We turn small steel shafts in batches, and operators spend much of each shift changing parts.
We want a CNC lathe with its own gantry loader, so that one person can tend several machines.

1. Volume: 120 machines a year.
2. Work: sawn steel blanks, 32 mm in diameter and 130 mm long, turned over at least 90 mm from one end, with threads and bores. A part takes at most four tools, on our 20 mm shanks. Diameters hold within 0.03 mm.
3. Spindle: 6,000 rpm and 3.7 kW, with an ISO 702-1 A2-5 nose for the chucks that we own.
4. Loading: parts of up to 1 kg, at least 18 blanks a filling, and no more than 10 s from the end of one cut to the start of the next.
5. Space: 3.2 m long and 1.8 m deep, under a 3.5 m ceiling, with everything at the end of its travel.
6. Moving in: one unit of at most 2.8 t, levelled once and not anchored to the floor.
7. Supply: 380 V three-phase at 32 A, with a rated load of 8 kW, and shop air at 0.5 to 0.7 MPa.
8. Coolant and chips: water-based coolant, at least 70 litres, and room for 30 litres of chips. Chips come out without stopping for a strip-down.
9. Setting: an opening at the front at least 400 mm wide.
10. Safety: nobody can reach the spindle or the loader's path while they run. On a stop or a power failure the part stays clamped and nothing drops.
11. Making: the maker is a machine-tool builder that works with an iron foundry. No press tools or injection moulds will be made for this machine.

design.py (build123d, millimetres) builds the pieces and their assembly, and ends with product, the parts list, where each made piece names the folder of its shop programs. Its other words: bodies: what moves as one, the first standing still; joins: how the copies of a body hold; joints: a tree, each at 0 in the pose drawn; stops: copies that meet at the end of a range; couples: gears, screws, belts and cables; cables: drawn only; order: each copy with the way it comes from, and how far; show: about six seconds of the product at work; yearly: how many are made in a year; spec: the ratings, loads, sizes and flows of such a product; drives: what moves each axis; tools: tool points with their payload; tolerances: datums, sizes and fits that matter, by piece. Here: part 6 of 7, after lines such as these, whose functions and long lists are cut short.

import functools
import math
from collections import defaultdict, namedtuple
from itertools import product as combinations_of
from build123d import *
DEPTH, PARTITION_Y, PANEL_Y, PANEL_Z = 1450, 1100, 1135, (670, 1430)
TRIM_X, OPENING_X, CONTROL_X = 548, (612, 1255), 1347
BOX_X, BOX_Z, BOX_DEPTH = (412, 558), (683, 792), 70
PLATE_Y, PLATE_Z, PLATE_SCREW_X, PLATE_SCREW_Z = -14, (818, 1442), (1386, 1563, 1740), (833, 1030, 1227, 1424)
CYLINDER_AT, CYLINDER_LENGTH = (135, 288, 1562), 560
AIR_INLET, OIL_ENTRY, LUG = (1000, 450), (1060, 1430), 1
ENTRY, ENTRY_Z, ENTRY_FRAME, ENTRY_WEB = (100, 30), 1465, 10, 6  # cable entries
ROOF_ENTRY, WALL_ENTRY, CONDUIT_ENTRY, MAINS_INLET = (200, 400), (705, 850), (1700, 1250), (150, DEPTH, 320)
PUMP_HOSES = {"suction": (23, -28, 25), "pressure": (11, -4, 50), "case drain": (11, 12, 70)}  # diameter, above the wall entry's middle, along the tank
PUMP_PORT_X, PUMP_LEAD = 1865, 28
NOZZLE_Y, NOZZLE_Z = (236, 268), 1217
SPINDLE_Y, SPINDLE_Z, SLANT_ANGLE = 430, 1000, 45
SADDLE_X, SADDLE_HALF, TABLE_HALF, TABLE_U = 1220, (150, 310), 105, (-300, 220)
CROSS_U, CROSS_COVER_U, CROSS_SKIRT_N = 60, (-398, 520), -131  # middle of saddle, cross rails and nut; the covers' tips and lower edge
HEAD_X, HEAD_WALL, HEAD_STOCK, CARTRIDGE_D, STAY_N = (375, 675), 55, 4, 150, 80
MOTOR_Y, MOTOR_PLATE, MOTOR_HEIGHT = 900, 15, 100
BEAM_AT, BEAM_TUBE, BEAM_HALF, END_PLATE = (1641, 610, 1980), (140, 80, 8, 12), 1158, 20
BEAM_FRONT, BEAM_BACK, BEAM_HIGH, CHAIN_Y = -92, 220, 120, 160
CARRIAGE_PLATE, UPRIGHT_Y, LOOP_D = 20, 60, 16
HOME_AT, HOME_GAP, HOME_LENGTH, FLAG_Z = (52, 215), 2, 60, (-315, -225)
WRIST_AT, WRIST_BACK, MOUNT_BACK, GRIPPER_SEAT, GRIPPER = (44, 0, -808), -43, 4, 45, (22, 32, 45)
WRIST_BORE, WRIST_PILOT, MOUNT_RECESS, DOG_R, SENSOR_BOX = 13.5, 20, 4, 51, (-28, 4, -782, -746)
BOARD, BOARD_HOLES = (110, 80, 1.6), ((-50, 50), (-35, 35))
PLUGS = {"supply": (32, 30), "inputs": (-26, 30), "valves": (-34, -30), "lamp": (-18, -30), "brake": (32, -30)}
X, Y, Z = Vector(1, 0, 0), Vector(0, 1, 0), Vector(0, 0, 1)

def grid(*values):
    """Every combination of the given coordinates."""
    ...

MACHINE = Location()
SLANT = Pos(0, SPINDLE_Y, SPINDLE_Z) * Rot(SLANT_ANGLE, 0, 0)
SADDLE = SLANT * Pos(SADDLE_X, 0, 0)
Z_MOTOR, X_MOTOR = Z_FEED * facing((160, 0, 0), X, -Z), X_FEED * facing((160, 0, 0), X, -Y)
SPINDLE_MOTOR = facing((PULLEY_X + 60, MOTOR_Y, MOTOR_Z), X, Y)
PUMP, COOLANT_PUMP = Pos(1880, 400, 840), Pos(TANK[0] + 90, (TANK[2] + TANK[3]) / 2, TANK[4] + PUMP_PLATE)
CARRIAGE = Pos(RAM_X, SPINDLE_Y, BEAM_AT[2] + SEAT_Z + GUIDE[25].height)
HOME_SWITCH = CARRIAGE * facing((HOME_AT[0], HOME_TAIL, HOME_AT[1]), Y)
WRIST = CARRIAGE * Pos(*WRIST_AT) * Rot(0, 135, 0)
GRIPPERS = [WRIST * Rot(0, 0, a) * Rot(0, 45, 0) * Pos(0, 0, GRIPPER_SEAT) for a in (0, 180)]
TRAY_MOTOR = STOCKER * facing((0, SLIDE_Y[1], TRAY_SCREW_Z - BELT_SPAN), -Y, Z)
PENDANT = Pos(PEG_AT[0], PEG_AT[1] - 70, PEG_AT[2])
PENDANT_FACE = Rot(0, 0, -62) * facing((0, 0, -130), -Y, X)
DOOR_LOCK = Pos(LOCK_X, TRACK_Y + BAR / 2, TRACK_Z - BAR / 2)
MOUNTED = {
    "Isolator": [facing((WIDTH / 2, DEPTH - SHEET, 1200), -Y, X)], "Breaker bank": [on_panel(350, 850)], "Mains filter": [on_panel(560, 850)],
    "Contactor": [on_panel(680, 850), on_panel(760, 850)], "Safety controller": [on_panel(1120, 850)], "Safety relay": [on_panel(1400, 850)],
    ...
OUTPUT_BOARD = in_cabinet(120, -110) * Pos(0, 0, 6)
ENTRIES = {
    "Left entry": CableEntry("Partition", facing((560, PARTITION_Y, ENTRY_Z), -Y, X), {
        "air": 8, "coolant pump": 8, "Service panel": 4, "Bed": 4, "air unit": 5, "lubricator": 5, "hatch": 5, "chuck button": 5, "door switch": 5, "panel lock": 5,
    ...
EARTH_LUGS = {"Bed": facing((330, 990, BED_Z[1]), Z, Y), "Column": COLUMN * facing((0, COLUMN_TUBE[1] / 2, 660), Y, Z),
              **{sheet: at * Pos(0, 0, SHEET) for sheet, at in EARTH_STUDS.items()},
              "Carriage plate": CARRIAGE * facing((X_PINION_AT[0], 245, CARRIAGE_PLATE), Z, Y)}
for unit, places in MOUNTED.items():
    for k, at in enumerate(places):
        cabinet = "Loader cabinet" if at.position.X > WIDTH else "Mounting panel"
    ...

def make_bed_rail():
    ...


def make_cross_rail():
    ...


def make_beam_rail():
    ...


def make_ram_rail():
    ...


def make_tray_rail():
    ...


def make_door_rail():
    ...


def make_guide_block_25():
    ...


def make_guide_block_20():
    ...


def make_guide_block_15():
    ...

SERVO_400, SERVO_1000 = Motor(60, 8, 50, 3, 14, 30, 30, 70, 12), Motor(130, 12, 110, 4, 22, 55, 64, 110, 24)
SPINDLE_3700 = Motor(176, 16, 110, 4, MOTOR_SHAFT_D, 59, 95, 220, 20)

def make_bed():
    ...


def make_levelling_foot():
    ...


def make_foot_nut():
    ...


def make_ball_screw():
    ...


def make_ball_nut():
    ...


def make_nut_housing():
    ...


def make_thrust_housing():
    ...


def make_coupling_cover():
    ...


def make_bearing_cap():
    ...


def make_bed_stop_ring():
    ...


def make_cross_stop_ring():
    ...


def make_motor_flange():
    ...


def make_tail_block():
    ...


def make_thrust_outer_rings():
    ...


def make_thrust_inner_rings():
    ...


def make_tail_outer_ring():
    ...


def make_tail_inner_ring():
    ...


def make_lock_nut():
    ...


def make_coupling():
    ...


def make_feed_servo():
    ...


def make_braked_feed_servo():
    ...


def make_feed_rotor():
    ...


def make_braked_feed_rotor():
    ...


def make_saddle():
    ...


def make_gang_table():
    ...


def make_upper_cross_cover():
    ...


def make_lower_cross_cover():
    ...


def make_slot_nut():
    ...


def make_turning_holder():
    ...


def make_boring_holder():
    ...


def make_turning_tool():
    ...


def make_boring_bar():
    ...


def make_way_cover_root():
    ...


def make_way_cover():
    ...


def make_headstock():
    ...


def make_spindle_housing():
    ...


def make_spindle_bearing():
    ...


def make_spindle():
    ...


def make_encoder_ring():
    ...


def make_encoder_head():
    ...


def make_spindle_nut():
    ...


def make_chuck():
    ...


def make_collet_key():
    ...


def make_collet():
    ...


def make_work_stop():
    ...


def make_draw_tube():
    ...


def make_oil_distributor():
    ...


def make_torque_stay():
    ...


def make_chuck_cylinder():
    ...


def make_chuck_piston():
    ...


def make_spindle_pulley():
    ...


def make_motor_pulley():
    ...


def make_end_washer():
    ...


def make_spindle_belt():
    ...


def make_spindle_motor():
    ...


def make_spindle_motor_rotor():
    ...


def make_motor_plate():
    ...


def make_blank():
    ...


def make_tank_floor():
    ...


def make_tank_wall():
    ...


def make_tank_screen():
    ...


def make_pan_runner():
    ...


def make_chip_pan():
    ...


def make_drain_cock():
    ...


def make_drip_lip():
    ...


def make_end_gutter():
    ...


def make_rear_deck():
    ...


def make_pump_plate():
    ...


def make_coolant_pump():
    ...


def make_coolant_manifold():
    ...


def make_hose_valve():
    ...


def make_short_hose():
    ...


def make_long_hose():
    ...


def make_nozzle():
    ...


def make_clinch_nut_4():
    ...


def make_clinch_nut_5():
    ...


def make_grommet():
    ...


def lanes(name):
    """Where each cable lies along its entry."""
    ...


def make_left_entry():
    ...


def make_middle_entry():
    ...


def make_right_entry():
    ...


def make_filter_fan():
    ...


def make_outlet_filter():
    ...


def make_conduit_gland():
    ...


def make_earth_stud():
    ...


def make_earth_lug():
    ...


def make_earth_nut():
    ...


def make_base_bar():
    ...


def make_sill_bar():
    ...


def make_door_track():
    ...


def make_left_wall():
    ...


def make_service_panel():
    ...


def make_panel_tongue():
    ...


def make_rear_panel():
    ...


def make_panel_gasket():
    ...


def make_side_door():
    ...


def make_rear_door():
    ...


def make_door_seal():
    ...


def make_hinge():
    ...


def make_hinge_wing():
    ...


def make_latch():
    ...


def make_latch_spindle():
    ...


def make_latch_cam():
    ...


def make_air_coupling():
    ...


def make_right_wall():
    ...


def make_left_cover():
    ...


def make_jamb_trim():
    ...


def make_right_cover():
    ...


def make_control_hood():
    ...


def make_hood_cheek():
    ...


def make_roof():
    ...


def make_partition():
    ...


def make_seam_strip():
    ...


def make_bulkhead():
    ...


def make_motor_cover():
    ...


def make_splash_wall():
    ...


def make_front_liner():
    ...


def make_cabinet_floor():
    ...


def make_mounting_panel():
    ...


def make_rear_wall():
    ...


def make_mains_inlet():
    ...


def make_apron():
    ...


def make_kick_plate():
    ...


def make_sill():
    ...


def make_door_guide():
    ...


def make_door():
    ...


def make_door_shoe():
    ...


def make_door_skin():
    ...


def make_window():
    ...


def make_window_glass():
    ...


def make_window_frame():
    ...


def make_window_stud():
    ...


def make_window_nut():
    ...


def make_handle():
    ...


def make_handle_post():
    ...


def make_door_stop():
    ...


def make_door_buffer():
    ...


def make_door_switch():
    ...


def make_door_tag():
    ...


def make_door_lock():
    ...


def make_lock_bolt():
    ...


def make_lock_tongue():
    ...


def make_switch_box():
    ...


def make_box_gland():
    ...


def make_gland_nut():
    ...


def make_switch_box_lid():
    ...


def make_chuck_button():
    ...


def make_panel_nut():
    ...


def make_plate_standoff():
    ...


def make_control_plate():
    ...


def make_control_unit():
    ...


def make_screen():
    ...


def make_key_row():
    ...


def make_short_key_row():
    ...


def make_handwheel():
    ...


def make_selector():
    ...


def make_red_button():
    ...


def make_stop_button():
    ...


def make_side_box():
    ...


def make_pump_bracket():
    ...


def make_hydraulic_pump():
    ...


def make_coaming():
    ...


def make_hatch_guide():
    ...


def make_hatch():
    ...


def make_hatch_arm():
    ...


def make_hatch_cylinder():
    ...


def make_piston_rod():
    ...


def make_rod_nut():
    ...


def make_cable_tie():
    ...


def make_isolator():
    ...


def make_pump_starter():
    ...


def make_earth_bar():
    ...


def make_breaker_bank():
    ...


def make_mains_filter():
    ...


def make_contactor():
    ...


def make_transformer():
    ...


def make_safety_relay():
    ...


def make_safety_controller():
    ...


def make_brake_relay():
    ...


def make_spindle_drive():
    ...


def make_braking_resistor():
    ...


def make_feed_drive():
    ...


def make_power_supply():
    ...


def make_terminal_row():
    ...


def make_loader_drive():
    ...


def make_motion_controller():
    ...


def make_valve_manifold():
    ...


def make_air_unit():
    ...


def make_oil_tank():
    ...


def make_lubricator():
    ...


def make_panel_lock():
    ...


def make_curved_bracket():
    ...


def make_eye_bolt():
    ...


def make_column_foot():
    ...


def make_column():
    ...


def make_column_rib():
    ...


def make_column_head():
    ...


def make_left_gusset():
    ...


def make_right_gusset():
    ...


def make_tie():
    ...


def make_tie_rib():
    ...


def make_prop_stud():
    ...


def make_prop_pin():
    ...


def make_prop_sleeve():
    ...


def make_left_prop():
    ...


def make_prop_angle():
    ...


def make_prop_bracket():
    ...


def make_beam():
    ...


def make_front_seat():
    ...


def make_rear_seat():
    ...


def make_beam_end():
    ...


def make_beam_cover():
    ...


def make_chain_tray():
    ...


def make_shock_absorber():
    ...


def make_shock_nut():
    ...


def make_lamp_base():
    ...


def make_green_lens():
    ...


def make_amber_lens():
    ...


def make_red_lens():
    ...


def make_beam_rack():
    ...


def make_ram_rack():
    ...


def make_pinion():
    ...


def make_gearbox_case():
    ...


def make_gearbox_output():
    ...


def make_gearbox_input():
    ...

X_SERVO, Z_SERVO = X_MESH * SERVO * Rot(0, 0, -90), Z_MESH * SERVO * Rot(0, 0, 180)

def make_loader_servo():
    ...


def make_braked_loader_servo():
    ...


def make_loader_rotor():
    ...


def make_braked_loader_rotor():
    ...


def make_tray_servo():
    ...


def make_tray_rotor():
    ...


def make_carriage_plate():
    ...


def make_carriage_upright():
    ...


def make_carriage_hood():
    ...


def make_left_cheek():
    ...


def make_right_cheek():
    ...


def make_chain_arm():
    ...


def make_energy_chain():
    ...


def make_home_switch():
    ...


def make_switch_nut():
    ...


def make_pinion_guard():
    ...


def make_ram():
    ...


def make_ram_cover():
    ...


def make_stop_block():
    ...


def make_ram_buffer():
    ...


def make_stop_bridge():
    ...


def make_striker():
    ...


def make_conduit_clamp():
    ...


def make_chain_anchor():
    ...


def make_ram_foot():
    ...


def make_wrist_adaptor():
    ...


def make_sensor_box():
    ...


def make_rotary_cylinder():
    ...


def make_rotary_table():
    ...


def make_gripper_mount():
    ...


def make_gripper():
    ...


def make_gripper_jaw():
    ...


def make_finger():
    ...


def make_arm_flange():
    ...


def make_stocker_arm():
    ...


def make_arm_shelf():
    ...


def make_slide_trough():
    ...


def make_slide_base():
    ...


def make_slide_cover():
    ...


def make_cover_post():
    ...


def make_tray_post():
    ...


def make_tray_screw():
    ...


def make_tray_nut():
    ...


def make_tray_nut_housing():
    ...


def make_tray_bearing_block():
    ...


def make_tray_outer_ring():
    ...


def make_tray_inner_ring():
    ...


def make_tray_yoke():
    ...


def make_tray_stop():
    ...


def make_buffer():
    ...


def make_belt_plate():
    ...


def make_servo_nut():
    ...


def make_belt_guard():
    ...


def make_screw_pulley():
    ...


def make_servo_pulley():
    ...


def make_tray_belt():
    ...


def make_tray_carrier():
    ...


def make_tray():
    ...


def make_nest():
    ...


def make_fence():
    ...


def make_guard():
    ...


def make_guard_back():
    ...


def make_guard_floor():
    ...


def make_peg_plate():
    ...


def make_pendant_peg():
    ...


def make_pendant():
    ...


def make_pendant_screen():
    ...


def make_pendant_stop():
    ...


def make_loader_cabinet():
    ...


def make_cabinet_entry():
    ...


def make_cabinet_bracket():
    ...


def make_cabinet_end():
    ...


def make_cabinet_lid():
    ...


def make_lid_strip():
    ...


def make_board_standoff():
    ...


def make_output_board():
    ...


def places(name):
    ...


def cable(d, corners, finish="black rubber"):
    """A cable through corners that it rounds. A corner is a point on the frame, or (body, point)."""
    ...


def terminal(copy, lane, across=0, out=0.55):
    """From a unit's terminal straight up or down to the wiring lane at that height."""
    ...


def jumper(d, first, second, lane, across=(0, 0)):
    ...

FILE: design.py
def socket(frame, motor, length, k, lead=45):
    """Into a motor's power socket (k = 0) or its encoder socket (k = 1)."""
    return [(frame * Pos(0, motor.side / 2 + 14 + out, length - (42, 13)[k])).position for out in (lead, 0)]


def riding(body, frame, *points):
    return [(body, (frame * Pos(p)).position) for p in points]


def leaving(lane):
    """Straight out of a cabinet through the cable's own seal."""
    name = next(name for name, entry in ENTRIES.items() if lane in entry.cables)
    return [(ENTRIES[name].at * Pos(lanes(name)[lane], 0, z)).position for z in (-80, 5, 90)]


def shifted(points, y):
    return [(p[0], Vector(p[1]) + Y * y) if isinstance(p, tuple) and len(p) == 2 else Vector(p) + Y * y for p in points]


def earth_wire(host, *way, body="frame"):
    return cable(4, riding(body, EARTH_LUGS[host], (20, 0, 3.5), (55, 0, 12)) + list(way), EARTH)


def board_plug(name):
    return [(OUTPUT_BOARD * Pos(*PLUGS[name], z)).position for z in (BOARD[2], 70)]


BEND, AIR, EARTH, CHAIN_AT = 110, "#2f6fd0 plastic", "#8fb020 plastic", BEAM_AT[1] + CHAIN_Y
CABINET_CONDUIT = [*leaving("beam")[:2], (1900, 800, 1535), (1700, CHAIN_AT, 1610), (1560, CHAIN_AT, 1705), (1485, CHAIN_AT, 1830), (1490, CHAIN_AT, 2003), (1720, CHAIN_AT, 2003)]
ROOF_CONDUIT = [(*CONDUIT_ENTRY, 1490), (*CONDUIT_ENTRY, 1640), (1630, 1050, 1715), (1612, 850, 1790), (1622, CHAIN_AT, 1900), (1622, CHAIN_AT, 1985)]
BEAM_CHAIN = riding("carriage", MACHINE, (2572, CHAIN_AT, 2003), (2572, CHAIN_AT, 2185), (2390, CHAIN_AT, 2205), (2215, CHAIN_AT, 2205))
RAM_LOOP = riding("carriage", CARRIAGE, (134, 49, 54)) + riding("ram", CARRIAGE, (134, 49, -322), (46, 4, -322), (46, 4, -136))
STOCKER_CONDUIT = [*leaving("stocker")[:2], (1830, 836, 1535), (1890, 760, 1420), (1945, 740, 1300), (1959, 740, 1130), (1959, 790, 900), (2150, 800, 850)]
TO_HEAD = (riding("carriage", CARRIAGE, (135, 110, 210), (135, 75, 210), (134, 45, 210), (134, 49, 100)) + RAM_LOOP[1:3]
           + riding("ram", CARRIAGE, (46, 4, -80), (62, -23, -80)))
TO_LOADER = [(*CONDUIT_ENTRY, 1380), *ROOF_CONDUIT[1:-1], (1622, CHAIN_AT, 2020), (1490, CHAIN_AT, 2020), *CABINET_CONDUIT[-3::-1]]


def down_ram(x, y=-23):
    return TO_HEAD + riding("ram", CARRIAGE, (x, y, -80), (x, y, -690), (x, y, -724))


def from_pump(high, x):
    """From the back of the oil pump through the wall's grommet, to where it turns toward the rear."""
    y, z = WALL_ENTRY[0], WALL_ENTRY[1] + high
    return [(PUMP_PORT_X, 505, z), (PUMP_PORT_X, y, z), (x, y, z)]


def pump_hose(d, high, across):
    port, above = terminal("Oil tank-1", WALL_ENTRY[1] + high, across, 0.3)
    return cable(d, from_pump(high, above.X) + [above, port])


def head_tube(x, port, *end):
    """One air tube from the manifold, through the ram's sleeved loop and down behind its cover into the adaptor."""
    start = riding("carriage", MOUNTED["Valve manifold"][0], (port, 50, 33), (port, 68, 33), (port / 2, 90, 70))
    return cable(4, start + down_ram(x, -25) + list(end), AIR)


def through_wrist(k, x, y, *port):
    """Down the adaptor's bore and along the wrist's axis, where turning only twists it, to a gripper's inner face."""
    x *= (-1) ** k
    y *= (-1) ** k
    knee = (WRIST * Pos(x, y, WRIST_BACK - 19)).position
    return ([("ram", knee + Z * 30), ("ram", knee)] + riding("ram", WRIST, (x, y, WRIST_BACK + 5)) + riding("wrist", WRIST, (x, y, 30), (x, y, 76))
            + riding("wrist", GRIPPERS[k], (-GRIPPER[0] - 13, *port), (-GRIPPER[0], *port)))


EARTH_WAYS = {
    **dict.fromkeys(("Left wall", "Right wall", "Partition", "Rear wall"), []),
    "Rear panel": [(180, 1380, 1020), (180, 1380, 600)], "Rear door": [(1580, 1380, 1020), (1580, 1380, 600)],
    "Roof": [(1710, 1390, 1400), (1710, 1390, 600)],
    "Service panel": [(30, 940, 1060), (60, 900, 1400), *leaving("Service panel")[::-1], (520, 1400, ENTRY_Z), (520, 1400, 600)],
    "Bed": [(330, 1060, 1400), *leaving("Bed")[::-1], (530, 1400, ENTRY_Z), (530, 1400, 600)],
    "Side door": [(1700, 940, 880), (1690, 960, 1400), *leaving("Side door")[::-1], (1690, 1320, 1400), (1690, 1320, 600)]}

# Supply rails
#   380 V, three phases and neutral, 32 A: mains inlet, isolator, breakers, filter. The oil pump's starter (1.5 A) is fed from here, so that the collet works with
#     the door open. Two contactors in series feed the spindle drive (9 A, 18 A peak), the transformer (12 A) and the coolant pump's starter (1.9 A): 24.4 A in all.
#   220 V, three phases, 21 A: transformer. It feeds two feed drives (6 A, 18 A peak) and, through the roof conduit, three loader drives (2.8 A, 8.5 A peak): 20.4 A.
#     The loader drives' own braking resistors take the energy of the descending ram and of the stopping carriage.
#   220 V, one phase, 4 A, twice: from the breakers, ahead of the contactors, to the lubricator, the filter fan and a power supply in each cabinet.
#   24 V, 10 A, twice: these power supplies. They feed the control, safety relay and controller, door lock, panel lock, starters, motion controller, brakes, valves, oil cooler and lamp.
#   Earth: from the inlet to the earth bar, and from there to the bed, the walls, the hinged doors and the lift-off panels, whose leads are unscrewed from inside, and through the roof conduit to the loader's cabinet,
#     its lid, the column and the carriage. Every power lead has its earth core.
#   Air at 0.6 MPa: coupling, air unit with its dump valve, hatch valve, and the manifold on the carriage.
#   Oil at 25 bar: tank, pump, chuck valve, and the chuck cylinder's distributor, whose leak oil falls back through the drain hose. While the collet is shut the pump
#     only makes up 3 l/min of leaks, 125 W, which the cooler sheds. It draws through a DN 16 hose, and its case drains to the tank.
#   Coolant: tank, pump, hose, manifold, valves, nozzles; back over drip lip, sill, liner and end gutters, through the chip pan and two screens.
#   Way oil: from the lubricator to the saddle.
# Each motor has a power lead and an encoder lead to its own drive. The spindle's ring encoder goes to its drive, which passes it on to the control and the safety controller.
# The control reaches its three drives and both starters through the lathe's terminal row, and the motion controller by the handshake lead (hatch, collet, slides clear, ram clear).
# The home switch and the head's six reed switches go to the motion controller; door, door lock, panel lock, hatch, pressure and oil switches and the chuck button to the lathe's terminal row.
# Stop: both buttons lie in series in the safety relay's two channels, the pendant's by way of the loader's terminal row and the stop lead. The drives brake to rest;
#   then the delayed contacts drop both contactors, the brake relay and the dump valve. Check valves keep collet and grippers shut.
# Brakes: the cross slide's drive switches its own. The ram's gets its 24 V from the output board through the brake relay, whose coil lies in series with
#   the safety relay, the safety controller and the brake output of the ram's drive. The board also switches the head's valves and the lamp.
# Door and service panel: the safety controller releases their locks only at standstill. With either open it takes the torque off all six drives, and the contactors stay in;
#   with the set-up key turned, slides and loader move at 2 m/min at most while the pendant's enabling button is held.
CABLES = [
    cable(15, [(MAINS_INLET[0], y, MAINS_INLET[2]) for y in (DEPTH - 30, DEPTH - 130)] + terminal("Isolator-1", MAINS_INLET[2])[::-1]),
    cable(4, [(MAINS_INLET[0], y, MAINS_INLET[2] - 15) for y in (DEPTH - 30, DEPTH - 160)] + terminal("Earth bar-1", 305, -72)[::-1], EARTH),
    *[earth_wire(host, *way, *terminal("Earth bar-1", 600, 72 - 12 * k)[::-1]) for k, (host, way) in enumerate(EARTH_WAYS.items())],
    *[earth_wire(host, *way, *terminal("Terminal row-2", 1505, 60 - 20 * k)[::-1])
      for k, (host, way) in enumerate((("Loader cabinet", []), ("Cabinet lid", []), ("Column", [(1960, 800, 1480), *leaving("Column")[::-1]])))],
    earth_wire("Carriage plate", *riding("carriage", CARRIAGE, (40, 340, 97)), *(CABINET_CONDUIT[:-1] + BEAM_CHAIN)[::-1], *terminal("Terminal row-2", 1505, -60)[::-1], body="carriage"),
    cable(4, terminal("Earth bar-1", 1100) + terminal("Terminal row-1", 1150, -80)[::-1], EARTH),
    jumper(8, "Contactor-2", "Pump starter-1", 1050, (22, 0)), jumper(8, "Mains filter-1", "Pump starter-2", 1075, (-22, 0)),
    jumper(5, "Terminal row-1", "Pump starter-1", 1062, (80, -14)), jumper(5, "Terminal row-1", "Pump starter-2", 1000, (10, -14)),
    jumper(7, "Breaker bank-1", "Terminal row-1", 1020, (-90, -15)),
    *[jumper(5, "Terminal row-1", unit, 1412 + 6 * k, (20 + 10 * k, -32)) for k, unit in enumerate(("Feed drive-2", "Feed drive-1", "Spindle drive-1"))],
    cable(10, terminal("Isolator-1", 1330) + [(370, 1398, 1330), (370, 1398, 1000)] + terminal("Breaker bank-1", 1000, 80)[::-1]),
    jumper(10, "Breaker bank-1", "Mains filter-1", 690, (-80, 0)),
    jumper(10, "Mains filter-1", "Contactor-1", 1010, (0, 12)), jumper(10, "Contactor-1", "Contactor-2", 750),
    jumper(10, "Contactor-2", "Spindle drive-1", 1035, (14, -30)), jumper(10, "Contactor-2", "Transformer-1", 1000, (-14, 70)),
    jumper(8, "Transformer-1", "Feed drive-1", 1060), jumper(8, "Transformer-1", "Feed drive-2", 1030, (-70, 0)),
    jumper(7, "Spindle drive-1", "Braking resistor-1", 1040, (40, 0)), jumper(7, "Breaker bank-1", "Power supply-1", 660),
    jumper(5, "Power supply-1", "Safety relay-1", 960), jumper(5, "Power supply-1", "Terminal row-1", 1060, (-20, 60)),
    jumper(5, "Safety relay-1", "Contactor-1", 690, (6, 20)), jumper(5, "Safety relay-1", "Contactor-2", 705, (-6, -20)),
    jumper(5, "Safety relay-1", "Terminal row-1", 1030, (-7, 30)), jumper(10, "Transformer-1", "Terminal row-1", 1005, (-100, -40)),
    jumper(5, "Power supply-1", "Safety controller-1", 945, (15, -30)), jumper(5, "Safety relay-1", "Safety controller-1", 740, (0, -30)),
    jumper(6, "Safety controller-1", "Terminal row-1", 985, (-15, 45)),
    *[jumper(5, "Safety controller-1", unit, 1045 - 12 * k, (15 * k, across)) for k, (unit, across) in enumerate((("Feed drive-2", 28), ("Feed drive-1", 28), ("Spindle drive-1", -55)))],
    cable(6, terminal("Breaker bank-1", 450, 60) + [(100, 1250, 450)]),

    *[cable(d, terminal("Spindle drive-1", ENTRY_Z, 40 - 40 * k, 0.7) + leaving(lane) + [(623 + 29 * k, MOTOR_Y, ENTRY_Z)]
            + socket(SPINDLE_MOTOR, SPINDLE_3700, 300, k)[1:]) for k, (lane, d) in enumerate((("spindle power", 12), ("spindle encoder", 7)))],
    cable(6, terminal("Spindle drive-1", ENTRY_Z, -50, 0.7) + leaving("ring encoder") + [(352, 800, 1380), *[(SLANT * Pos(352, u, 0)).position for u in (200, 72)]]),
    *[cable(d, terminal("Feed drive-2", ENTRY_Z, 20 - 40 * k, 0.7) + leaving(lane) + [(1617 + 29 * k, 1010, 950)]
            + socket(Z_MOTOR, SERVO_1000, 165, k, 30)) for k, (lane, d) in enumerate((("z power", 9), ("z encoder", 7)))],
    *[cable(d, terminal("Feed drive-1", ENTRY_Z, 20 - 40 * k, 0.7) + leaving(lane) + [(1365 + 14 * k, 1060 + 18 * k, 1060)]
            + riding("saddle", MACHINE, (SADDLE_X, 1060 + 18 * k, 1060), *socket(X_MOTOR, SERVO_1000, 210, k))) for k, (lane, d) in enumerate((("x power", 9), ("x encoder", 7)))],
    cable(8, terminal("Pump starter-1", 700) + [(150, 1290, 700), (380, 1290, 1100), (380, 1250, ENTRY_Z)] + leaving("coolant pump")
          + [(120, 900, 1420), (110, 300, 1380)] + riding("frame", COOLANT_PUMP, (0, 0, 400), (0, 0, 240))),
    cable(18, riding("frame", COOLANT_PUMP, (75, 0, 30), (195, 0, 30), (195, 0, 250)) + [(520, 220, 1000), *grid((520, HEAD_X[1] - 26), sum(NOZZLE_Y) / 2, NOZZLE_Z)]),
    cable(8, [(24, *AIR_INLET), (90, *AIR_INLET), *terminal("Air unit-1", 550)[::-1]], AIR),
    cable(4, terminal("Lubricator-1", OIL_ENTRY[1], 40, 0.33) + [(1140, *OIL_ENTRY), (1160, 1075, 1080)]
          + riding("saddle", SADDLE, (-170, 480, -370), (-120, 450, -170), (-120, SADDLE_HALF[1] + CROSS_U - 1, -170)), "white plastic"),
    cable(8, terminal("Pump starter-2", 700) + [(1690, 1260, 700), (1690, 1260, 1300), (1635, 1260, ENTRY_Z)] + leaving("oil pump")
          + [(1720, 960, 1300), (1690, 900, WALL_ENTRY[1] + PUMP_LEAD)] + from_pump(PUMP_LEAD, 1690)[::-1]),
    *[cable(d, terminal("Terminal row-1", ENTRY_Z - 40, -35 - 15 * k) + [(1605 + 15 * k, 1260, ENTRY_Z)] + leaving(lane)
            + [(1720, 900, 1400 - 15 * k), (1720, 220, 1400 - 15 * k), (1630, 160, z), (1630, PLATE_Y + 90, z)])
      for k, (lane, d, z) in enumerate((("control", 12, 1280), ("panel stop", 6, 920)))],
    cable(6, terminal("Terminal row-1", ENTRY_Z - 40, 5) + [(1555, 1260, ENTRY_Z)] + leaving("door lock") + riding("frame", DOOR_LOCK, (255, 18, 0), (105, 18, 0))),
    *[cable(5, terminal("Terminal row-1", 1400 + 7 * k, 80 - 12 * k) + [(900, 1300, 1400 + 7 * k), (540 + 11 * k, 1300, ENTRY_Z)] + leaving(lane) + end)
      for k, (lane, end) in enumerate({
          "air unit": [(540, 900, 1400), (50, 940, 1400), (50, 940, 980), *terminal("Air unit-1", 980)[::-1]],
          "lubricator": [(550, 900, 1390), (130, 900, 1390), *terminal("Lubricator-1", 1340)[::-1]],
          "hatch": [(562, 400, 1470), (190, 400, 1470), (190, 400, 1560), (300, 350, 1600), (330, CYLINDER_AT[1], 1600), (400, CYLINDER_AT[1], 1578)],
          "chuck button": [(573, 280, 1400), (485, 100, 1000), (485, 100, 900), (30, 100, 760), (20, 30, 740), (455, 30, 720), (485, 30, 720), (485, -46, 720), (485, -46, BOX_Z[1] - 30)],
          "door switch": [(584, 300, 1480), (18, 300, 1480), (18, 215, 1485), (22, 122, 1512), (OPENING_X[0] - 26, 122, 1512)],
          "panel lock": [(560, 900, 1410), (28, 960, 1410), *terminal("Panel lock-1", 1300)[::-1]]}.items())],
    *[pump_hose(*hose) for hose in PUMP_HOSES.values()],
    *[cable(11, [*terminal("Oil tank-1", 880 - 18 * k, -10 - 30 * k, 0.14), (170 + 25 * k, 1070, 880 - 18 * k), (170 + 25 * k, 850, 880), (170 + 25 * k, 720, 1200),
                 *[(SLANT * Pos(170 + 25 * k, u, 0)).position for u in (190, 50)]]) for k in (0, 1)],
    cable(26, [(192, SPINDLE_Y, SPINDLE_Z - 50), (192, SPINDLE_Y, 830), (192, 1068, 800), *terminal("Oil tank-1", 745, -85, 0.145)[::-1]]),
    cable(5, terminal("Terminal row-1", ENTRY_Z - 40, -20) + [(1594, 1260, ENTRY_Z)] + leaving("oil tank") + terminal("Oil tank-1", 1250)[::-1]),
    *[cable(6, terminal("Air unit-1", 965, 20 + 12 * k) + [(110 + 12 * k, 930, 965), (110 + 12 * k, 930, 1440), (200 + 9 * k, 400, 1440), (200 + 9 * k, 400, 1560), *end], "black plastic")
      for k, end in enumerate((
          [(280, 330, 1630), (330, CYLINDER_AT[1], 1581), (230, CYLINDER_AT[1], 1581), (CYLINDER_AT[0] + 22, CYLINDER_AT[1], 1594)],
          [(270, CYLINDER_AT[1], 1581), (400, CYLINDER_AT[1], 1581), (635, CYLINDER_AT[1], 1581), (CYLINDER_AT[0] + CYLINDER_LENGTH - 22, CYLINDER_AT[1], 1594)]))],
    # conduits, the ram's braided sleeve, and the energy chain's bundle; each loop really moves half as far as its slide
    cable(44, ROOF_CONDUIT), cable(40, CABINET_CONDUIT), cable(22, STOCKER_CONDUIT),
    cable(32, CABINET_CONDUIT[-1:] + BEAM_CHAIN), cable(LOOP_D, RAM_LOOP, "black plastic"),
    *[cable(d, terminal("Terminal row-1", 1350, -80 + 70 * k) + TO_LOADER + [(2170, 800, 1650)] + terminal("Terminal row-2", 1650, 30 * k - 30)[::-1]) for k, d in enumerate((10, 8))],
    cable(7, terminal("Safety relay-1", 1350, 7, 0.7) + TO_LOADER + [(2170, 800, 1630)] + terminal("Terminal row-2", 1630, -70)[::-1]),  # stop lead
    cable(7, terminal("Terminal row-1", 1340, -60) + TO_LOADER + [(2400, 790, 1560)] + terminal("Motion controller-1", 1670, -68, 0.7)[::-1]),  # handshake lead
    cable(8, terminal("Air unit-1", 950, -25) + [(65, 910, 950), (65, 910, 1360), (494, 900, 1400)] + leaving("air")[::-1] + [(494, 1340, ENTRY_Z), (1600, 1340, 1400), (*CONDUIT_ENTRY, 1400)]
          + ROOF_CONDUIT[1:-1] + [(1622, CHAIN_AT, 2003)] + BEAM_CHAIN + riding("carriage", CARRIAGE, (70, 330, 97), (90, 200, 100), (128, 175, 110), (128, 130, 110)), AIR),
    *[jumper(7, "Terminal row-2", f"Loader drive-{k + 1}", 1630 + 12 * k, (20 + 20 * k, -12)) for k in range(3)],
    jumper(6, "Terminal row-2", "Power supply-2", 1680, (80, 0)), jumper(5, "Power supply-2", "Motion controller-1", 1890, (0, 50)),
    jumper(6, "Terminal row-2", "Motion controller-1", 1690, (70, 30)), *[jumper(4, "Terminal row-2", f"Loader drive-{k + 1}", 1615 + 6 * k, (-50 + 6 * k, 6)) for k in range(3)],
    jumper(4, "Terminal row-2", "Brake relay-1", 1668, (-60, -5)), jumper(4, "Loader drive-2", "Brake relay-1", 1675, (-4, 5)),
    cable(5, board_plug("brake") + terminal("Brake relay-1", 1500, -5)[::-1]),
    *[jumper(5, "Motion controller-1", f"Loader drive-{k + 1}", 1915 - 8 * k, (-20 - 15 * k, 0)) for k in range(3)],
    cable(6, terminal("Motion controller-1", 1660) + board_plug("inputs")[::-1]), cable(5, terminal("Power supply-2", 1660, -15) + board_plug("supply")[::-1]),
    *[cable(d, terminal(f"Loader drive-{n + 1}", 1540, 14 * k, 0.7) + shifted(CABINET_CONDUIT[:-1] + BEAM_CHAIN, 6 * (2 * n + k) - 9)
            + riding("carriage", CARRIAGE, *way) + riding("carriage", MACHINE, *socket(motor, SERVO_400, length, k)))
      for n, (motor, length, way) in enumerate(((X_SERVO, 118, [(60, 335, 97), (110, 240, 110)]), (Z_SERVO, 150, [(40, 340, 97)]))) for k, d in enumerate((7, 6))],
    *[cable(d, terminal("Loader drive-3", 1520, 14 * k, 0.6) + STOCKER_CONDUIT + socket(TRAY_MOTOR, SERVO_400, 100, k)) for k, d in enumerate((7, 6))],
    cable(5, board_plug("valves") + CABINET_CONDUIT[:-1] + BEAM_CHAIN + riding("carriage", CARRIAGE, (75, 330, 97), (100, 200, 130), (140, 175, 135), (140, 130, 135))),
    cable(5, terminal("Brake relay-1", 1490, 5) + [(2600, 800, 1490)] + CABINET_CONDUIT[:-1] + BEAM_CHAIN + riding("carriage", CARRIAGE, (40, 340, 97)) + riding("carriage", MACHINE, *socket(Z_SERVO, SERVO_400, 150, 0))),
    cable(5, board_plug("lamp") + CABINET_CONDUIT[:-1] + [(1760, CHAIN_AT - 40, 1995), (2785, CHAIN_AT - 40, 1995), (2785, CHAIN_AT - 50, 2104), (2809, 650, 2106), (2809, 580, 2108)]),
    cable(4, terminal("Motion controller-1", 1540, -40, 0.7) + CABINET_CONDUIT[:-1] + BEAM_CHAIN + riding("carriage", CARRIAGE, (75, 330, 97), (85, 230, 130), (85, 140, HOME_AT[1]))
          + riding("carriage", HOME_SWITCH, (0, 0, 32), (0, 0, 0))),
    cable(4, terminal("Motion controller-1", 1548, -55, 0.7) + CABINET_CONDUIT[:-1] + BEAM_CHAIN + riding("carriage", CARRIAGE, (75, 330, 97), (140, 230, 130), (135, 170, 210))
          + down_ram(0, -20.5) + riding("ram", CARRIAGE, (0, 62, -724), (0, 62, SENSOR_BOX[3]))),
    cable(2.5, riding("ram", CARRIAGE, (SENSOR_BOX[1], 65, -756), (22, 65, -756)) + riding("ram", WRIST, (-28, 65, -38), (-28, 58, -38))),
    *[cable(2.5, riding("ram", CARRIAGE, (x, 61, SENSOR_BOX[3]), (x, 61, -722), (x, 8, -722)) + through_wrist(k, 4.8, 0, 8, 18)) for k, x in enumerate((-9, -5))],
    *[head_tube(x, port, *riding("ram", CARRIAGE, (x, -66, -724)), *riding("ram", WRIST, (side, -66, -62), (side, -66, -30))) for x, port, side in ((-10, -25, 15), (10, -15, -15))],
    *[head_tube(4 * n - 6, 10 * n - 5, *through_wrist(k, 2, 2 * side, 4 * side, 28)) for n, (k, side) in enumerate(grid((0, 1), (-1, 1)))],
    cable(10, riding("pendant", PENDANT * PENDANT_FACE, (0, -98, 0), (0, -135, 0)) + [(2150, 400, 740), (2180, 455, 480), (2190, 470, 315), (2295, 540, 310), (2290, 560, 470),
               (2200, 500, 535), (2170, 420, 760), (2070, 310, 860), (1985, 310, 937), (1940, 400, 975), (1925, 600, 1055), (1925, 700, 1200), (1930, 769, 1535)]
          + leaving("pendant")[::-1] + [(2260, 790, 1490)] + terminal("Terminal row-2", 1490, -10)[::-1]),
]

if __name__ == "__main__":
    assembly = Compound(children=[
        *[at * make_bed_rail() for at in places("Bed rail")],  # Bed rail
        *[at * make_cross_rail() for at in places("Cross rail")],  # Cross rail
        *[at * make_beam_rail() for at in places("Beam rail")],  # Beam rail
        *[at * make_ram_rail() for at in places("Ram rail")],  # Ram rail
        *[at * make_tray_rail() for at in places("Tray rail")],  # Tray rail
        *[at * make_door_rail() for at in places("Door rail")],  # Door rail
        *[at * make_guide_block_25() for at in places("Guide block 25")],  # Guide block 25
        *[at * make_guide_block_20() for at in places("Guide block 20")],  # Guide block 20
        *[at * make_guide_block_15() for at in places("Guide block 15")],  # Guide block 15
        *[at * make_bed() for at in places("Bed")],  # Bed
        *[at * make_levelling_foot() for at in places("Levelling foot")],  # Levelling foot
        *[at * make_foot_nut() for at in places("Foot nut")],  # Foot nut
        *[at * make_ball_screw() for at in places("Ball screw")],  # Ball screw
        *[at * make_ball_nut() for at in places("Ball nut")],  # Ball nut
        *[at * make_nut_housing() for at in places("Nut housing")],  # Nut housing
        *[at * make_thrust_housing() for at in places("Thrust housing")],  # Thrust housing
        *[at * make_coupling_cover() for at in places("Coupling cover")],  # Coupling cover
        *[at * make_bearing_cap() for at in places("Bearing cap")],  # Bearing cap
        *[at * make_bed_stop_ring() for at in places("Bed stop ring")],  # Bed stop ring
        *[at * make_cross_stop_ring() for at in places("Cross stop ring")],  # Cross stop ring
        *[at * make_motor_flange() for at in places("Motor flange")],  # Motor flange
        *[at * make_tail_block() for at in places("Tail block")],  # Tail block
        *[at * make_thrust_outer_rings() for at in places("Thrust outer rings")],  # Thrust outer rings
        *[at * make_thrust_inner_rings() for at in places("Thrust inner rings")],  # Thrust inner rings
        *[at * make_tail_outer_ring() for at in places("Tail outer ring")],  # Tail outer ring
        *[at * make_tail_inner_ring() for at in places("Tail inner ring")],  # Tail inner ring
        *[at * make_lock_nut() for at in places("Lock nut")],  # Lock nut
        *[at * make_coupling() for at in places("Coupling")],  # Coupling
        *[at * make_feed_servo() for at in places("Feed servo")],  # Feed servo
        *[at * make_braked_feed_servo() for at in places("Braked feed servo")],  # Braked feed servo
        *[at * make_feed_rotor() for at in places("Feed rotor")],  # Feed rotor
        *[at * make_braked_feed_rotor() for at in places("Braked feed rotor")],  # Braked feed rotor
        *[at * make_saddle() for at in places("Saddle")],  # Saddle
        *[at * make_gang_table() for at in places("Gang table")],  # Gang table
        *[at * make_upper_cross_cover() for at in places("Upper cross cover")],  # Upper cross cover
        *[at * make_lower_cross_cover() for at in places("Lower cross cover")],  # Lower cross cover
        *[at * make_slot_nut() for at in places("Slot nut")],  # Slot nut
        *[at * make_turning_holder() for at in places("Turning holder")],  # Turning holder
        *[at * make_boring_holder() for at in places("Boring holder")],  # Boring holder
        *[at * make_turning_tool() for at in places("Turning tool")],  # Turning tool
        *[at * make_boring_bar() for at in places("Boring bar")],  # Boring bar
        *[at * make_way_cover_root() for at in places("Way cover root")],  # Way cover root
        *[at * make_way_cover() for at in places("Way cover")],  # Way cover
        *[at * make_headstock() for at in places("Headstock")],  # Headstock
        *[at * make_spindle_housing() for at in places("Spindle housing")],  # Spindle housing
        *[at * make_spindle_bearing() for at in places("Spindle bearing")],  # Spindle bearing
        *[at * make_spindle() for at in places("Spindle")],  # Spindle
        *[at * make_encoder_ring() for at in places("Encoder ring")],  # Encoder ring
        *[at * make_encoder_head() for at in places("Encoder head")],  # Encoder head
        *[at * make_spindle_nut() for at in places("Spindle nut")],  # Spindle nut
        *[at * make_chuck() for at in places("Chuck")],  # Chuck
        *[at * make_collet_key() for at in places("Collet key")],  # Collet key
        *[at * make_collet() for at in places("Collet")],  # Collet
        *[at * make_work_stop() for at in places("Work stop")],  # Work stop
        *[at * make_draw_tube() for at in places("Draw tube")],  # Draw tube
        *[at * make_oil_distributor() for at in places("Oil distributor")],  # Oil distributor
        *[at * make_torque_stay() for at in places("Torque stay")],  # Torque stay
        *[at * make_chuck_cylinder() for at in places("Chuck cylinder")],  # Chuck cylinder
        *[at * make_chuck_piston() for at in places("Chuck piston")],  # Chuck piston
        *[at * make_spindle_pulley() for at in places("Spindle pulley")],  # Spindle pulley
        *[at * make_motor_pulley() for at in places("Motor pulley")],  # Motor pulley
        *[at * make_end_washer() for at in places("End washer")],  # End washer
        *[at * make_spindle_belt() for at in places("Spindle belt")],  # Spindle belt
        *[at * make_spindle_motor() for at in places("Spindle motor")],  # Spindle motor
        *[at * make_spindle_motor_rotor() for at in places("Spindle motor rotor")],  # Spindle motor rotor
        *[at * make_motor_plate() for at in places("Motor plate")],  # Motor plate
        *[at * make_blank() for at in places("Blank")],  # Blank
        *[at * make_tank_floor() for at in places("Tank floor")],  # Tank floor
        *[at * make_tank_wall() for at in places("Tank wall")],  # Tank wall
        *[at * make_tank_screen() for at in places("Tank screen")],  # Tank screen
        *[at * make_pan_runner() for at in places("Pan runner")],  # Pan runner
        *[at * make_chip_pan() for at in places("Chip pan")],  # Chip pan
        *[at * make_drain_cock() for at in places("Drain cock")],  # Drain cock
        *[at * make_drip_lip() for at in places("Drip lip")],  # Drip lip
        *[at * make_end_gutter() for at in places("End gutter")],  # End gutter
        *[at * make_rear_deck() for at in places("Rear deck")],  # Rear deck
        *[at * make_pump_plate() for at in places("Pump plate")],  # Pump plate
        *[at * make_coolant_pump() for at in places("Coolant pump")],  # Coolant pump
        *[at * make_coolant_manifold() for at in places("Coolant manifold")],  # Coolant manifold
        *[at * make_hose_valve() for at in places("Hose valve")],  # Hose valve
        *[at * make_short_hose() for at in places("Short hose")],  # Short hose
        *[at * make_long_hose() for at in places("Long hose")],  # Long hose
        *[at * make_nozzle() for at in places("Nozzle")],  # Nozzle
        *[at * make_clinch_nut_4() for at in places("Clinch nut 4")],  # Clinch nut 4
        *[at * make_clinch_nut_5() for at in places("Clinch nut 5")],  # Clinch nut 5
        *[at * make_grommet() for at in places("Grommet")],  # Grommet
        *[at * make_left_entry() for at in places("Left entry")],  # Left entry
        *[at * make_middle_entry() for at in places("Middle entry")],  # Middle entry
        *[at * make_right_entry() for at in places("Right entry")],  # Right entry
        *[at * make_filter_fan() for at in places("Filter fan")],  # Filter fan
        *[at * make_outlet_filter() for at in places("Outlet filter")],  # Outlet filter
        *[at * make_conduit_gland() for at in places("Conduit gland")],  # Conduit gland
        *[at * make_earth_stud() for at in places("Earth stud")],  # Earth stud
        *[at * make_earth_lug() for at in places("Earth lug")],  # Earth lug
        *[at * make_earth_nut() for at in places("Earth nut")],  # Earth nut
        *[at * make_base_bar() for at in places("Base bar")],  # Base bar
        *[at * make_sill_bar() for at in places("Sill bar")],  # Sill bar
        *[at * make_door_track() for at in places("Door track")],  # Door track
        *[at * make_left_wall() for at in places("Left wall")],  # Left wall
        *[at * make_service_panel() for at in places("Service panel")],  # Service panel
        *[at * make_panel_tongue() for at in places("Panel tongue")],  # Panel tongue
        *[at * make_rear_panel() for at in places("Rear panel")],  # Rear panel
        *[at * make_panel_gasket() for at in places("Panel gasket")],  # Panel gasket
        *[at * make_side_door() for at in places("Side door")],  # Side door
        *[at * make_rear_door() for at in places("Rear door")],  # Rear door
        *[at * make_door_seal() for at in places("Door seal")],  # Door seal
        *[at * make_hinge() for at in places("Hinge")],  # Hinge
        *[at * make_hinge_wing() for at in places("Hinge wing")],  # Hinge wing
        *[at * make_latch() for at in places("Latch")],  # Latch
        *[at * make_latch_spindle() for at in places("Latch spindle")],  # Latch spindle
        *[at * make_latch_cam() for at in places("Latch cam")],  # Latch cam
        *[at * make_air_coupling() for at in places("Air coupling")],  # Air coupling
        *[at * make_right_wall() for at in places("Right wall")],  # Right wall
        *[at * make_left_cover() for at in places("Left cover")],  # Left cover
        *[at * make_jamb_trim() for at in places("Jamb trim")],  # Jamb trim
        *[at * make_right_cover() for at in places("Right cover")],  # Right cover
        *[at * make_control_hood() for at in places("Control hood")],  # Control hood
        *[at * make_hood_cheek() for at in places("Hood cheek")],  # Hood cheek
        *[at * make_roof() for at in places("Roof")],  # Roof
        *[at * make_partition() for at in places("Partition")],  # Partition
        *[at * make_seam_strip() for at in places("Seam strip")],  # Seam strip
        *[at * make_bulkhead() for at in places("Bulkhead")],  # Bulkhead
        *[at * make_motor_cover() for at in places("Motor cover")],  # Motor cover
        *[at * make_splash_wall() for at in places("Splash wall")],  # Splash wall
        *[at * make_front_liner() for at in places("Front liner")],  # Front liner
        *[at * make_cabinet_floor() for at in places("Cabinet floor")],  # Cabinet floor
        *[at * make_mounting_panel() for at in places("Mounting panel")],  # Mounting panel
        *[at * make_rear_wall() for at in places("Rear wall")],  # Rear wall
        *[at * make_mains_inlet() for at in places("Mains inlet")],  # Mains inlet
        *[at * make_apron() for at in places("Apron")],  # Apron
        *[at * make_kick_plate() for at in places("Kick plate")],  # Kick plate
        *[at * make_sill() for at in places("Sill")],  # Sill
        *[at * make_door_guide() for at in places("Door guide")],  # Door guide
        *[at * make_door() for at in places("Door")],  # Door
        *[at * make_door_shoe() for at in places("Door shoe")],  # Door shoe
        *[at * make_door_skin() for at in places("Door skin")],  # Door skin
        *[at * make_window() for at in places("Window")],  # Window
        *[at * make_window_glass() for at in places("Window glass")],  # Window glass
        *[at * make_window_frame() for at in places("Window frame")],  # Window frame
        *[at * make_window_stud() for at in places("Window stud")],  # Window stud
        *[at * make_window_nut() for at in places("Window nut")],  # Window nut
        *[at * make_handle() for at in places("Handle")],  # Handle
        *[at * make_handle_post() for at in places("Handle post")],  # Handle post
        *[at * make_door_stop() for at in places("Door stop")],  # Door stop
        *[at * make_door_buffer() for at in places("Door buffer")],  # Door buffer
        *[at * make_door_switch() for at in places("Door switch")],  # Door switch
        *[at * make_door_tag() for at in places("Door tag")],  # Door tag
        *[at * make_door_lock() for at in places("Door lock")],  # Door lock
        *[at * make_lock_bolt() for at in places("Lock bolt")],  # Lock bolt
        *[at * make_lock_tongue() for at in places("Lock tongue")],  # Lock tongue
        *[at * make_switch_box() for at in places("Switch box")],  # Switch box
        *[at * make_box_gland() for at in places("Box gland")],  # Box gland
        *[at * make_gland_nut() for at in places("Gland nut")],  # Gland nut
        *[at * make_switch_box_lid() for at in places("Switch box lid")],  # Switch box lid
        *[at * make_chuck_button() for at in places("Chuck button")],  # Chuck button
        *[at * make_panel_nut() for at in places("Panel nut")],  # Panel nut
        *[at * make_plate_standoff() for at in places("Plate standoff")],  # Plate standoff
        *[at * make_control_plate() for at in places("Control plate")],  # Control plate
        *[at * make_control_unit() for at in places("Control unit")],  # Control unit
        *[at * make_screen() for at in places("Screen")],  # Screen
        *[at * make_key_row() for at in places("Key row")],  # Key row
        *[at * make_short_key_row() for at in places("Short key row")],  # Short key row
        *[at * make_handwheel() for at in places("Handwheel")],  # Handwheel
        *[at * make_selector() for at in places("Selector")],  # Selector
        *[at * make_red_button() for at in places("Red button")],  # Red button
        *[at * make_stop_button() for at in places("Stop button")],  # Stop button
        *[at * make_side_box() for at in places("Side box")],  # Side box
        *[at * make_pump_bracket() for at in places("Pump bracket")],  # Pump bracket
        *[at * make_hydraulic_pump() for at in places("Hydraulic pump")],  # Hydraulic pump
        *[at * make_coaming() for at in places("Coaming")],  # Coaming
        *[at * make_hatch_guide() for at in places("Hatch guide")],  # Hatch guide
        *[at * make_hatch() for at in places("Hatch")],  # Hatch
        *[at * make_hatch_arm() for at in places("Hatch arm")],  # Hatch arm
        *[at * make_hatch_cylinder() for at in places("Hatch cylinder")],  # Hatch cylinder
        *[at * make_piston_rod() for at in places("Piston rod")],  # Piston rod
        *[at * make_rod_nut() for at in places("Rod nut")],  # Rod nut
        *[at * make_cable_tie() for at in places("Cable tie")],  # Cable tie
        *[at * make_isolator() for at in places("Isolator")],  # Isolator
        *[at * make_pump_starter() for at in places("Pump starter")],  # Pump starter
        *[at * make_earth_bar() for at in places("Earth bar")],  # Earth bar
        *[at * make_breaker_bank() for at in places("Breaker bank")],  # Breaker bank
        *[at * make_mains_filter() for at in places("Mains filter")],  # Mains filter
        *[at * make_contactor() for at in places("Contactor")],  # Contactor
        *[at * make_transformer() for at in places("Transformer")],  # Transformer
        *[at * make_safety_relay() for at in places("Safety relay")],  # Safety relay
        *[at * make_safety_controller() for at in places("Safety controller")],  # Safety controller
        *[at * make_brake_relay() for at in places("Brake relay")],  # Brake relay
        *[at * make_spindle_drive() for at in places("Spindle drive")],  # Spindle drive
        *[at * make_braking_resistor() for at in places("Braking resistor")],  # Braking resistor
        *[at * make_feed_drive() for at in places("Feed drive")],  # Feed drive
        *[at * make_power_supply() for at in places("Power supply")],  # Power supply
        *[at * make_terminal_row() for at in places("Terminal row")],  # Terminal row
        *[at * make_loader_drive() for at in places("Loader drive")],  # Loader drive
        *[at * make_motion_controller() for at in places("Motion controller")],  # Motion controller
        *[at * make_valve_manifold() for at in places("Valve manifold")],  # Valve manifold
        *[at * make_air_unit() for at in places("Air unit")],  # Air unit
        *[at * make_oil_tank() for at in places("Oil tank")],  # Oil tank
        *[at * make_lubricator() for at in places("Lubricator")],  # Lubricator
        *[at * make_panel_lock() for at in places("Panel lock")],  # Panel lock
        *[at * make_curved_bracket() for at in places("Curved bracket")],  # Curved bracket
        *[at * make_eye_bolt() for at in places("Eye bolt")],  # Eye bolt
        *[at * make_column_foot() for at in places("Column foot")],  # Column foot
        *[at * make_column() for at in places("Column")],  # Column
        *[at * make_column_rib() for at in places("Column rib")],  # Column rib
        *[at * make_column_head() for at in places("Column head")],  # Column head
        *[at * make_left_gusset() for at in places("Left gusset")],  # Left gusset
        *[at * make_right_gusset() for at in places("Right gusset")],  # Right gusset
        *[at * make_tie() for at in places("Tie")],  # Tie
        *[at * make_tie_rib() for at in places("Tie rib")],  # Tie rib
        *[at * make_prop_stud() for at in places("Prop stud")],  # Prop stud
        *[at * make_prop_pin() for at in places("Prop pin")],  # Prop pin
        *[at * make_prop_sleeve() for at in places("Prop sleeve")],  # Prop sleeve
        *[at * make_left_prop() for at in places("Left prop")],  # Left prop
        *[at * make_prop_angle() for at in places("Prop angle")],  # Prop angle
        *[at * make_prop_bracket() for at in places("Prop bracket")],  # Prop bracket
        *[at * make_beam() for at in places("Beam")],  # Beam
        *[at * make_front_seat() for at in places("Front seat")],  # Front seat
        *[at * make_rear_seat() for at in places("Rear seat")],  # Rear seat
        *[at * make_beam_end() for at in places("Beam end")],  # Beam end
        *[at * make_beam_cover() for at in places("Beam cover")],  # Beam cover
        *[at * make_chain_tray() for at in places("Chain tray")],  # Chain tray
        *[at * make_shock_absorber() for at in places("Shock absorber")],  # Shock absorber
        *[at * make_shock_nut() for at in places("Shock nut")],  # Shock nut
        *[at * make_lamp_base() for at in places("Lamp base")],  # Lamp base
        *[at * make_green_lens() for at in places("Green lens")],  # Green lens
        *[at * make_amber_lens() for at in places("Amber lens")],  # Amber lens
        *[at * make_red_lens() for at in places("Red lens")],  # Red lens
        *[at * make_beam_rack() for at in places("Beam rack")],  # Beam rack
        *[at * make_ram_rack() for at in places("Ram rack")],  # Ram rack
        *[at * make_pinion() for at in places("Pinion")],  # Pinion
        *[at * make_gearbox_case() for at in places("Gearbox case")],  # Gearbox case
        *[at * make_gearbox_output() for at in places("Gearbox output")],  # Gearbox output
        *[at * make_gearbox_input() for at in places("Gearbox input")],  # Gearbox input
        *[at * make_loader_servo() for at in places("Loader servo")],  # Loader servo
        *[at * make_braked_loader_servo() for at in places("Braked loader servo")],  # Braked loader servo
        *[at * make_loader_rotor() for at in places("Loader rotor")],  # Loader rotor
        *[at * make_braked_loader_rotor() for at in places("Braked loader rotor")],  # Braked loader rotor
        *[at * make_tray_servo() for at in places("Tray servo")],  # Tray servo
        *[at * make_tray_rotor() for at in places("Tray rotor")],  # Tray rotor
        *[at * make_carriage_plate() for at in places("Carriage plate")],  # Carriage plate
        *[at * make_carriage_upright() for at in places("Carriage upright")],  # Carriage upright
        *[at * make_carriage_hood() for at in places("Carriage hood")],  # Carriage hood
        *[at * make_left_cheek() for at in places("Left cheek")],  # Left cheek
        *[at * make_right_cheek() for at in places("Right cheek")],  # Right cheek
        *[at * make_chain_arm() for at in places("Chain arm")],  # Chain arm
        *[at * make_energy_chain() for at in places("Energy chain")],  # Energy chain
        *[at * make_home_switch() for at in places("Home switch")],  # Home switch
        *[at * make_switch_nut() for at in places("Switch nut")],  # Switch nut

        *[at * make_pinion_guard() for at in places("Pinion guard")],  # Pinion guard
        *[at * make_ram() for at in places("Ram")],  # Ram
        *[at * make_ram_cover() for at in places("Ram cover")],  # Ram cover
        *[at * make_stop_block() for at in places("Stop block")],  # Stop block
        *[at * make_ram_buffer() for at in places("Ram buffer")],  # Ram buffer
        *[at * make_stop_bridge() for at in places("Stop bridge")],  # Stop bridge
        *[at * make_striker() for at in places("Striker")],  # Striker
        *[at * make_conduit_clamp() for at in places("Conduit clamp")],  # Conduit clamp
        *[at * make_chain_anchor() for at in places("Chain anchor")],  # Chain anchor
        *[at * make_ram_foot() for at in places("Ram foot")],  # Ram foot
        *[at * make_wrist_adaptor() for at in places("Wrist adaptor")],  # Wrist adaptor
        *[at * make_sensor_box() for at in places("Sensor box")],  # Sensor box
        *[at * make_rotary_cylinder() for at in places("Rotary cylinder")],  # Rotary cylinder
        *[at * make_rotary_table() for at in places("Rotary table")],  # Rotary table
        *[at * make_gripper_mount() for at in places("Gripper mount")],  # Gripper mount
        *[at * make_gripper() for at in places("Gripper")],  # Gripper
        *[at * make_gripper_jaw() for at in places("Gripper jaw")],  # Gripper jaw
        *[at * make_finger() for at in places("Finger")],  # Finger
        *[at * make_arm_flange() for at in places("Arm flange")],  # Arm flange
        *[at * make_stocker_arm() for at in places("Stocker arm")],  # Stocker arm
        *[at * make_arm_shelf() for at in places("Arm shelf")],  # Arm shelf
        *[at * make_slide_trough() for at in places("Slide trough")],  # Slide trough
        *[at * make_slide_base() for at in places("Slide base")],  # Slide base
        *[at * make_slide_cover() for at in places("Slide cover")],  # Slide cover
        *[at * make_cover_post() for at in places("Cover post")],  # Cover post
        *[at * make_tray_post() for at in places("Tray post")],  # Tray post
        *[at * make_tray_screw() for at in places("Tray screw")],  # Tray screw
        *[at * make_tray_nut() for at in places("Tray nut")],  # Tray nut
        *[at * make_tray_nut_housing() for at in places("Tray nut housing")],  # Tray nut housing
        *[at * make_tray_bearing_block() for at in places("Tray bearing block")],  # Tray bearing block
        *[at * make_tray_outer_ring() for at in places("Tray outer ring")],  # Tray outer ring
        *[at * make_tray_inner_ring() for at in places("Tray inner ring")],  # Tray inner ring
        *[at * make_tray_yoke() for at in places("Tray yoke")],  # Tray yoke
        *[at * make_tray_stop() for at in places("Tray stop")],  # Tray stop
        *[at * make_buffer() for at in places("Buffer")],  # Buffer
        *[at * make_belt_plate() for at in places("Belt plate")],  # Belt plate
        *[at * make_servo_nut() for at in places("Servo nut")],  # Servo nut
        *[at * make_belt_guard() for at in places("Belt guard")],  # Belt guard
        *[at * make_screw_pulley() for at in places("Screw pulley")],  # Screw pulley
        *[at * make_servo_pulley() for at in places("Servo pulley")],  # Servo pulley
        *[at * make_tray_belt() for at in places("Tray belt")],  # Tray belt
        *[at * make_tray_carrier() for at in places("Tray carrier")],  # Tray carrier
        *[at * make_tray() for at in places("Tray")],  # Tray
        *[at * make_nest() for at in places("Nest")],  # Nest
        *[at * make_fence() for at in places("Fence")],  # Fence
        *[at * make_guard() for at in places("Guard")],  # Guard
        *[at * make_guard_back() for at in places("Guard back")],  # Guard back
        *[at * make_guard_floor() for at in places("Guard floor")],  # Guard floor
        *[at * make_peg_plate() for at in places("Peg plate")],  # Peg plate
        *[at * make_pendant_peg() for at in places("Pendant peg")],  # Pendant peg
        *[at * make_pendant() for at in places("Pendant")],  # Pendant
        *[at * make_pendant_screen() for at in places("Pendant screen")],  # Pendant screen
        *[at * make_pendant_stop() for at in places("Pendant stop")],  # Pendant stop
        *[at * make_loader_cabinet() for at in places("Loader cabinet")],  # Loader cabinet
        *[at * make_cabinet_entry() for at in places("Cabinet entry")],  # Cabinet entry
        *[at * make_cabinet_bracket() for at in places("Cabinet bracket")],  # Cabinet bracket
        *[at * make_cabinet_end() for at in places("Cabinet end")],  # Cabinet end
        *[at * make_cabinet_lid() for at in places("Cabinet lid")],  # Cabinet lid
        *[at * make_lid_strip() for at in places("Lid strip")],  # Lid strip
        *[at * make_board_standoff() for at in places("Board standoff")],  # Board standoff
        *[at * make_output_board() for at in places("Output board")],  # Output board
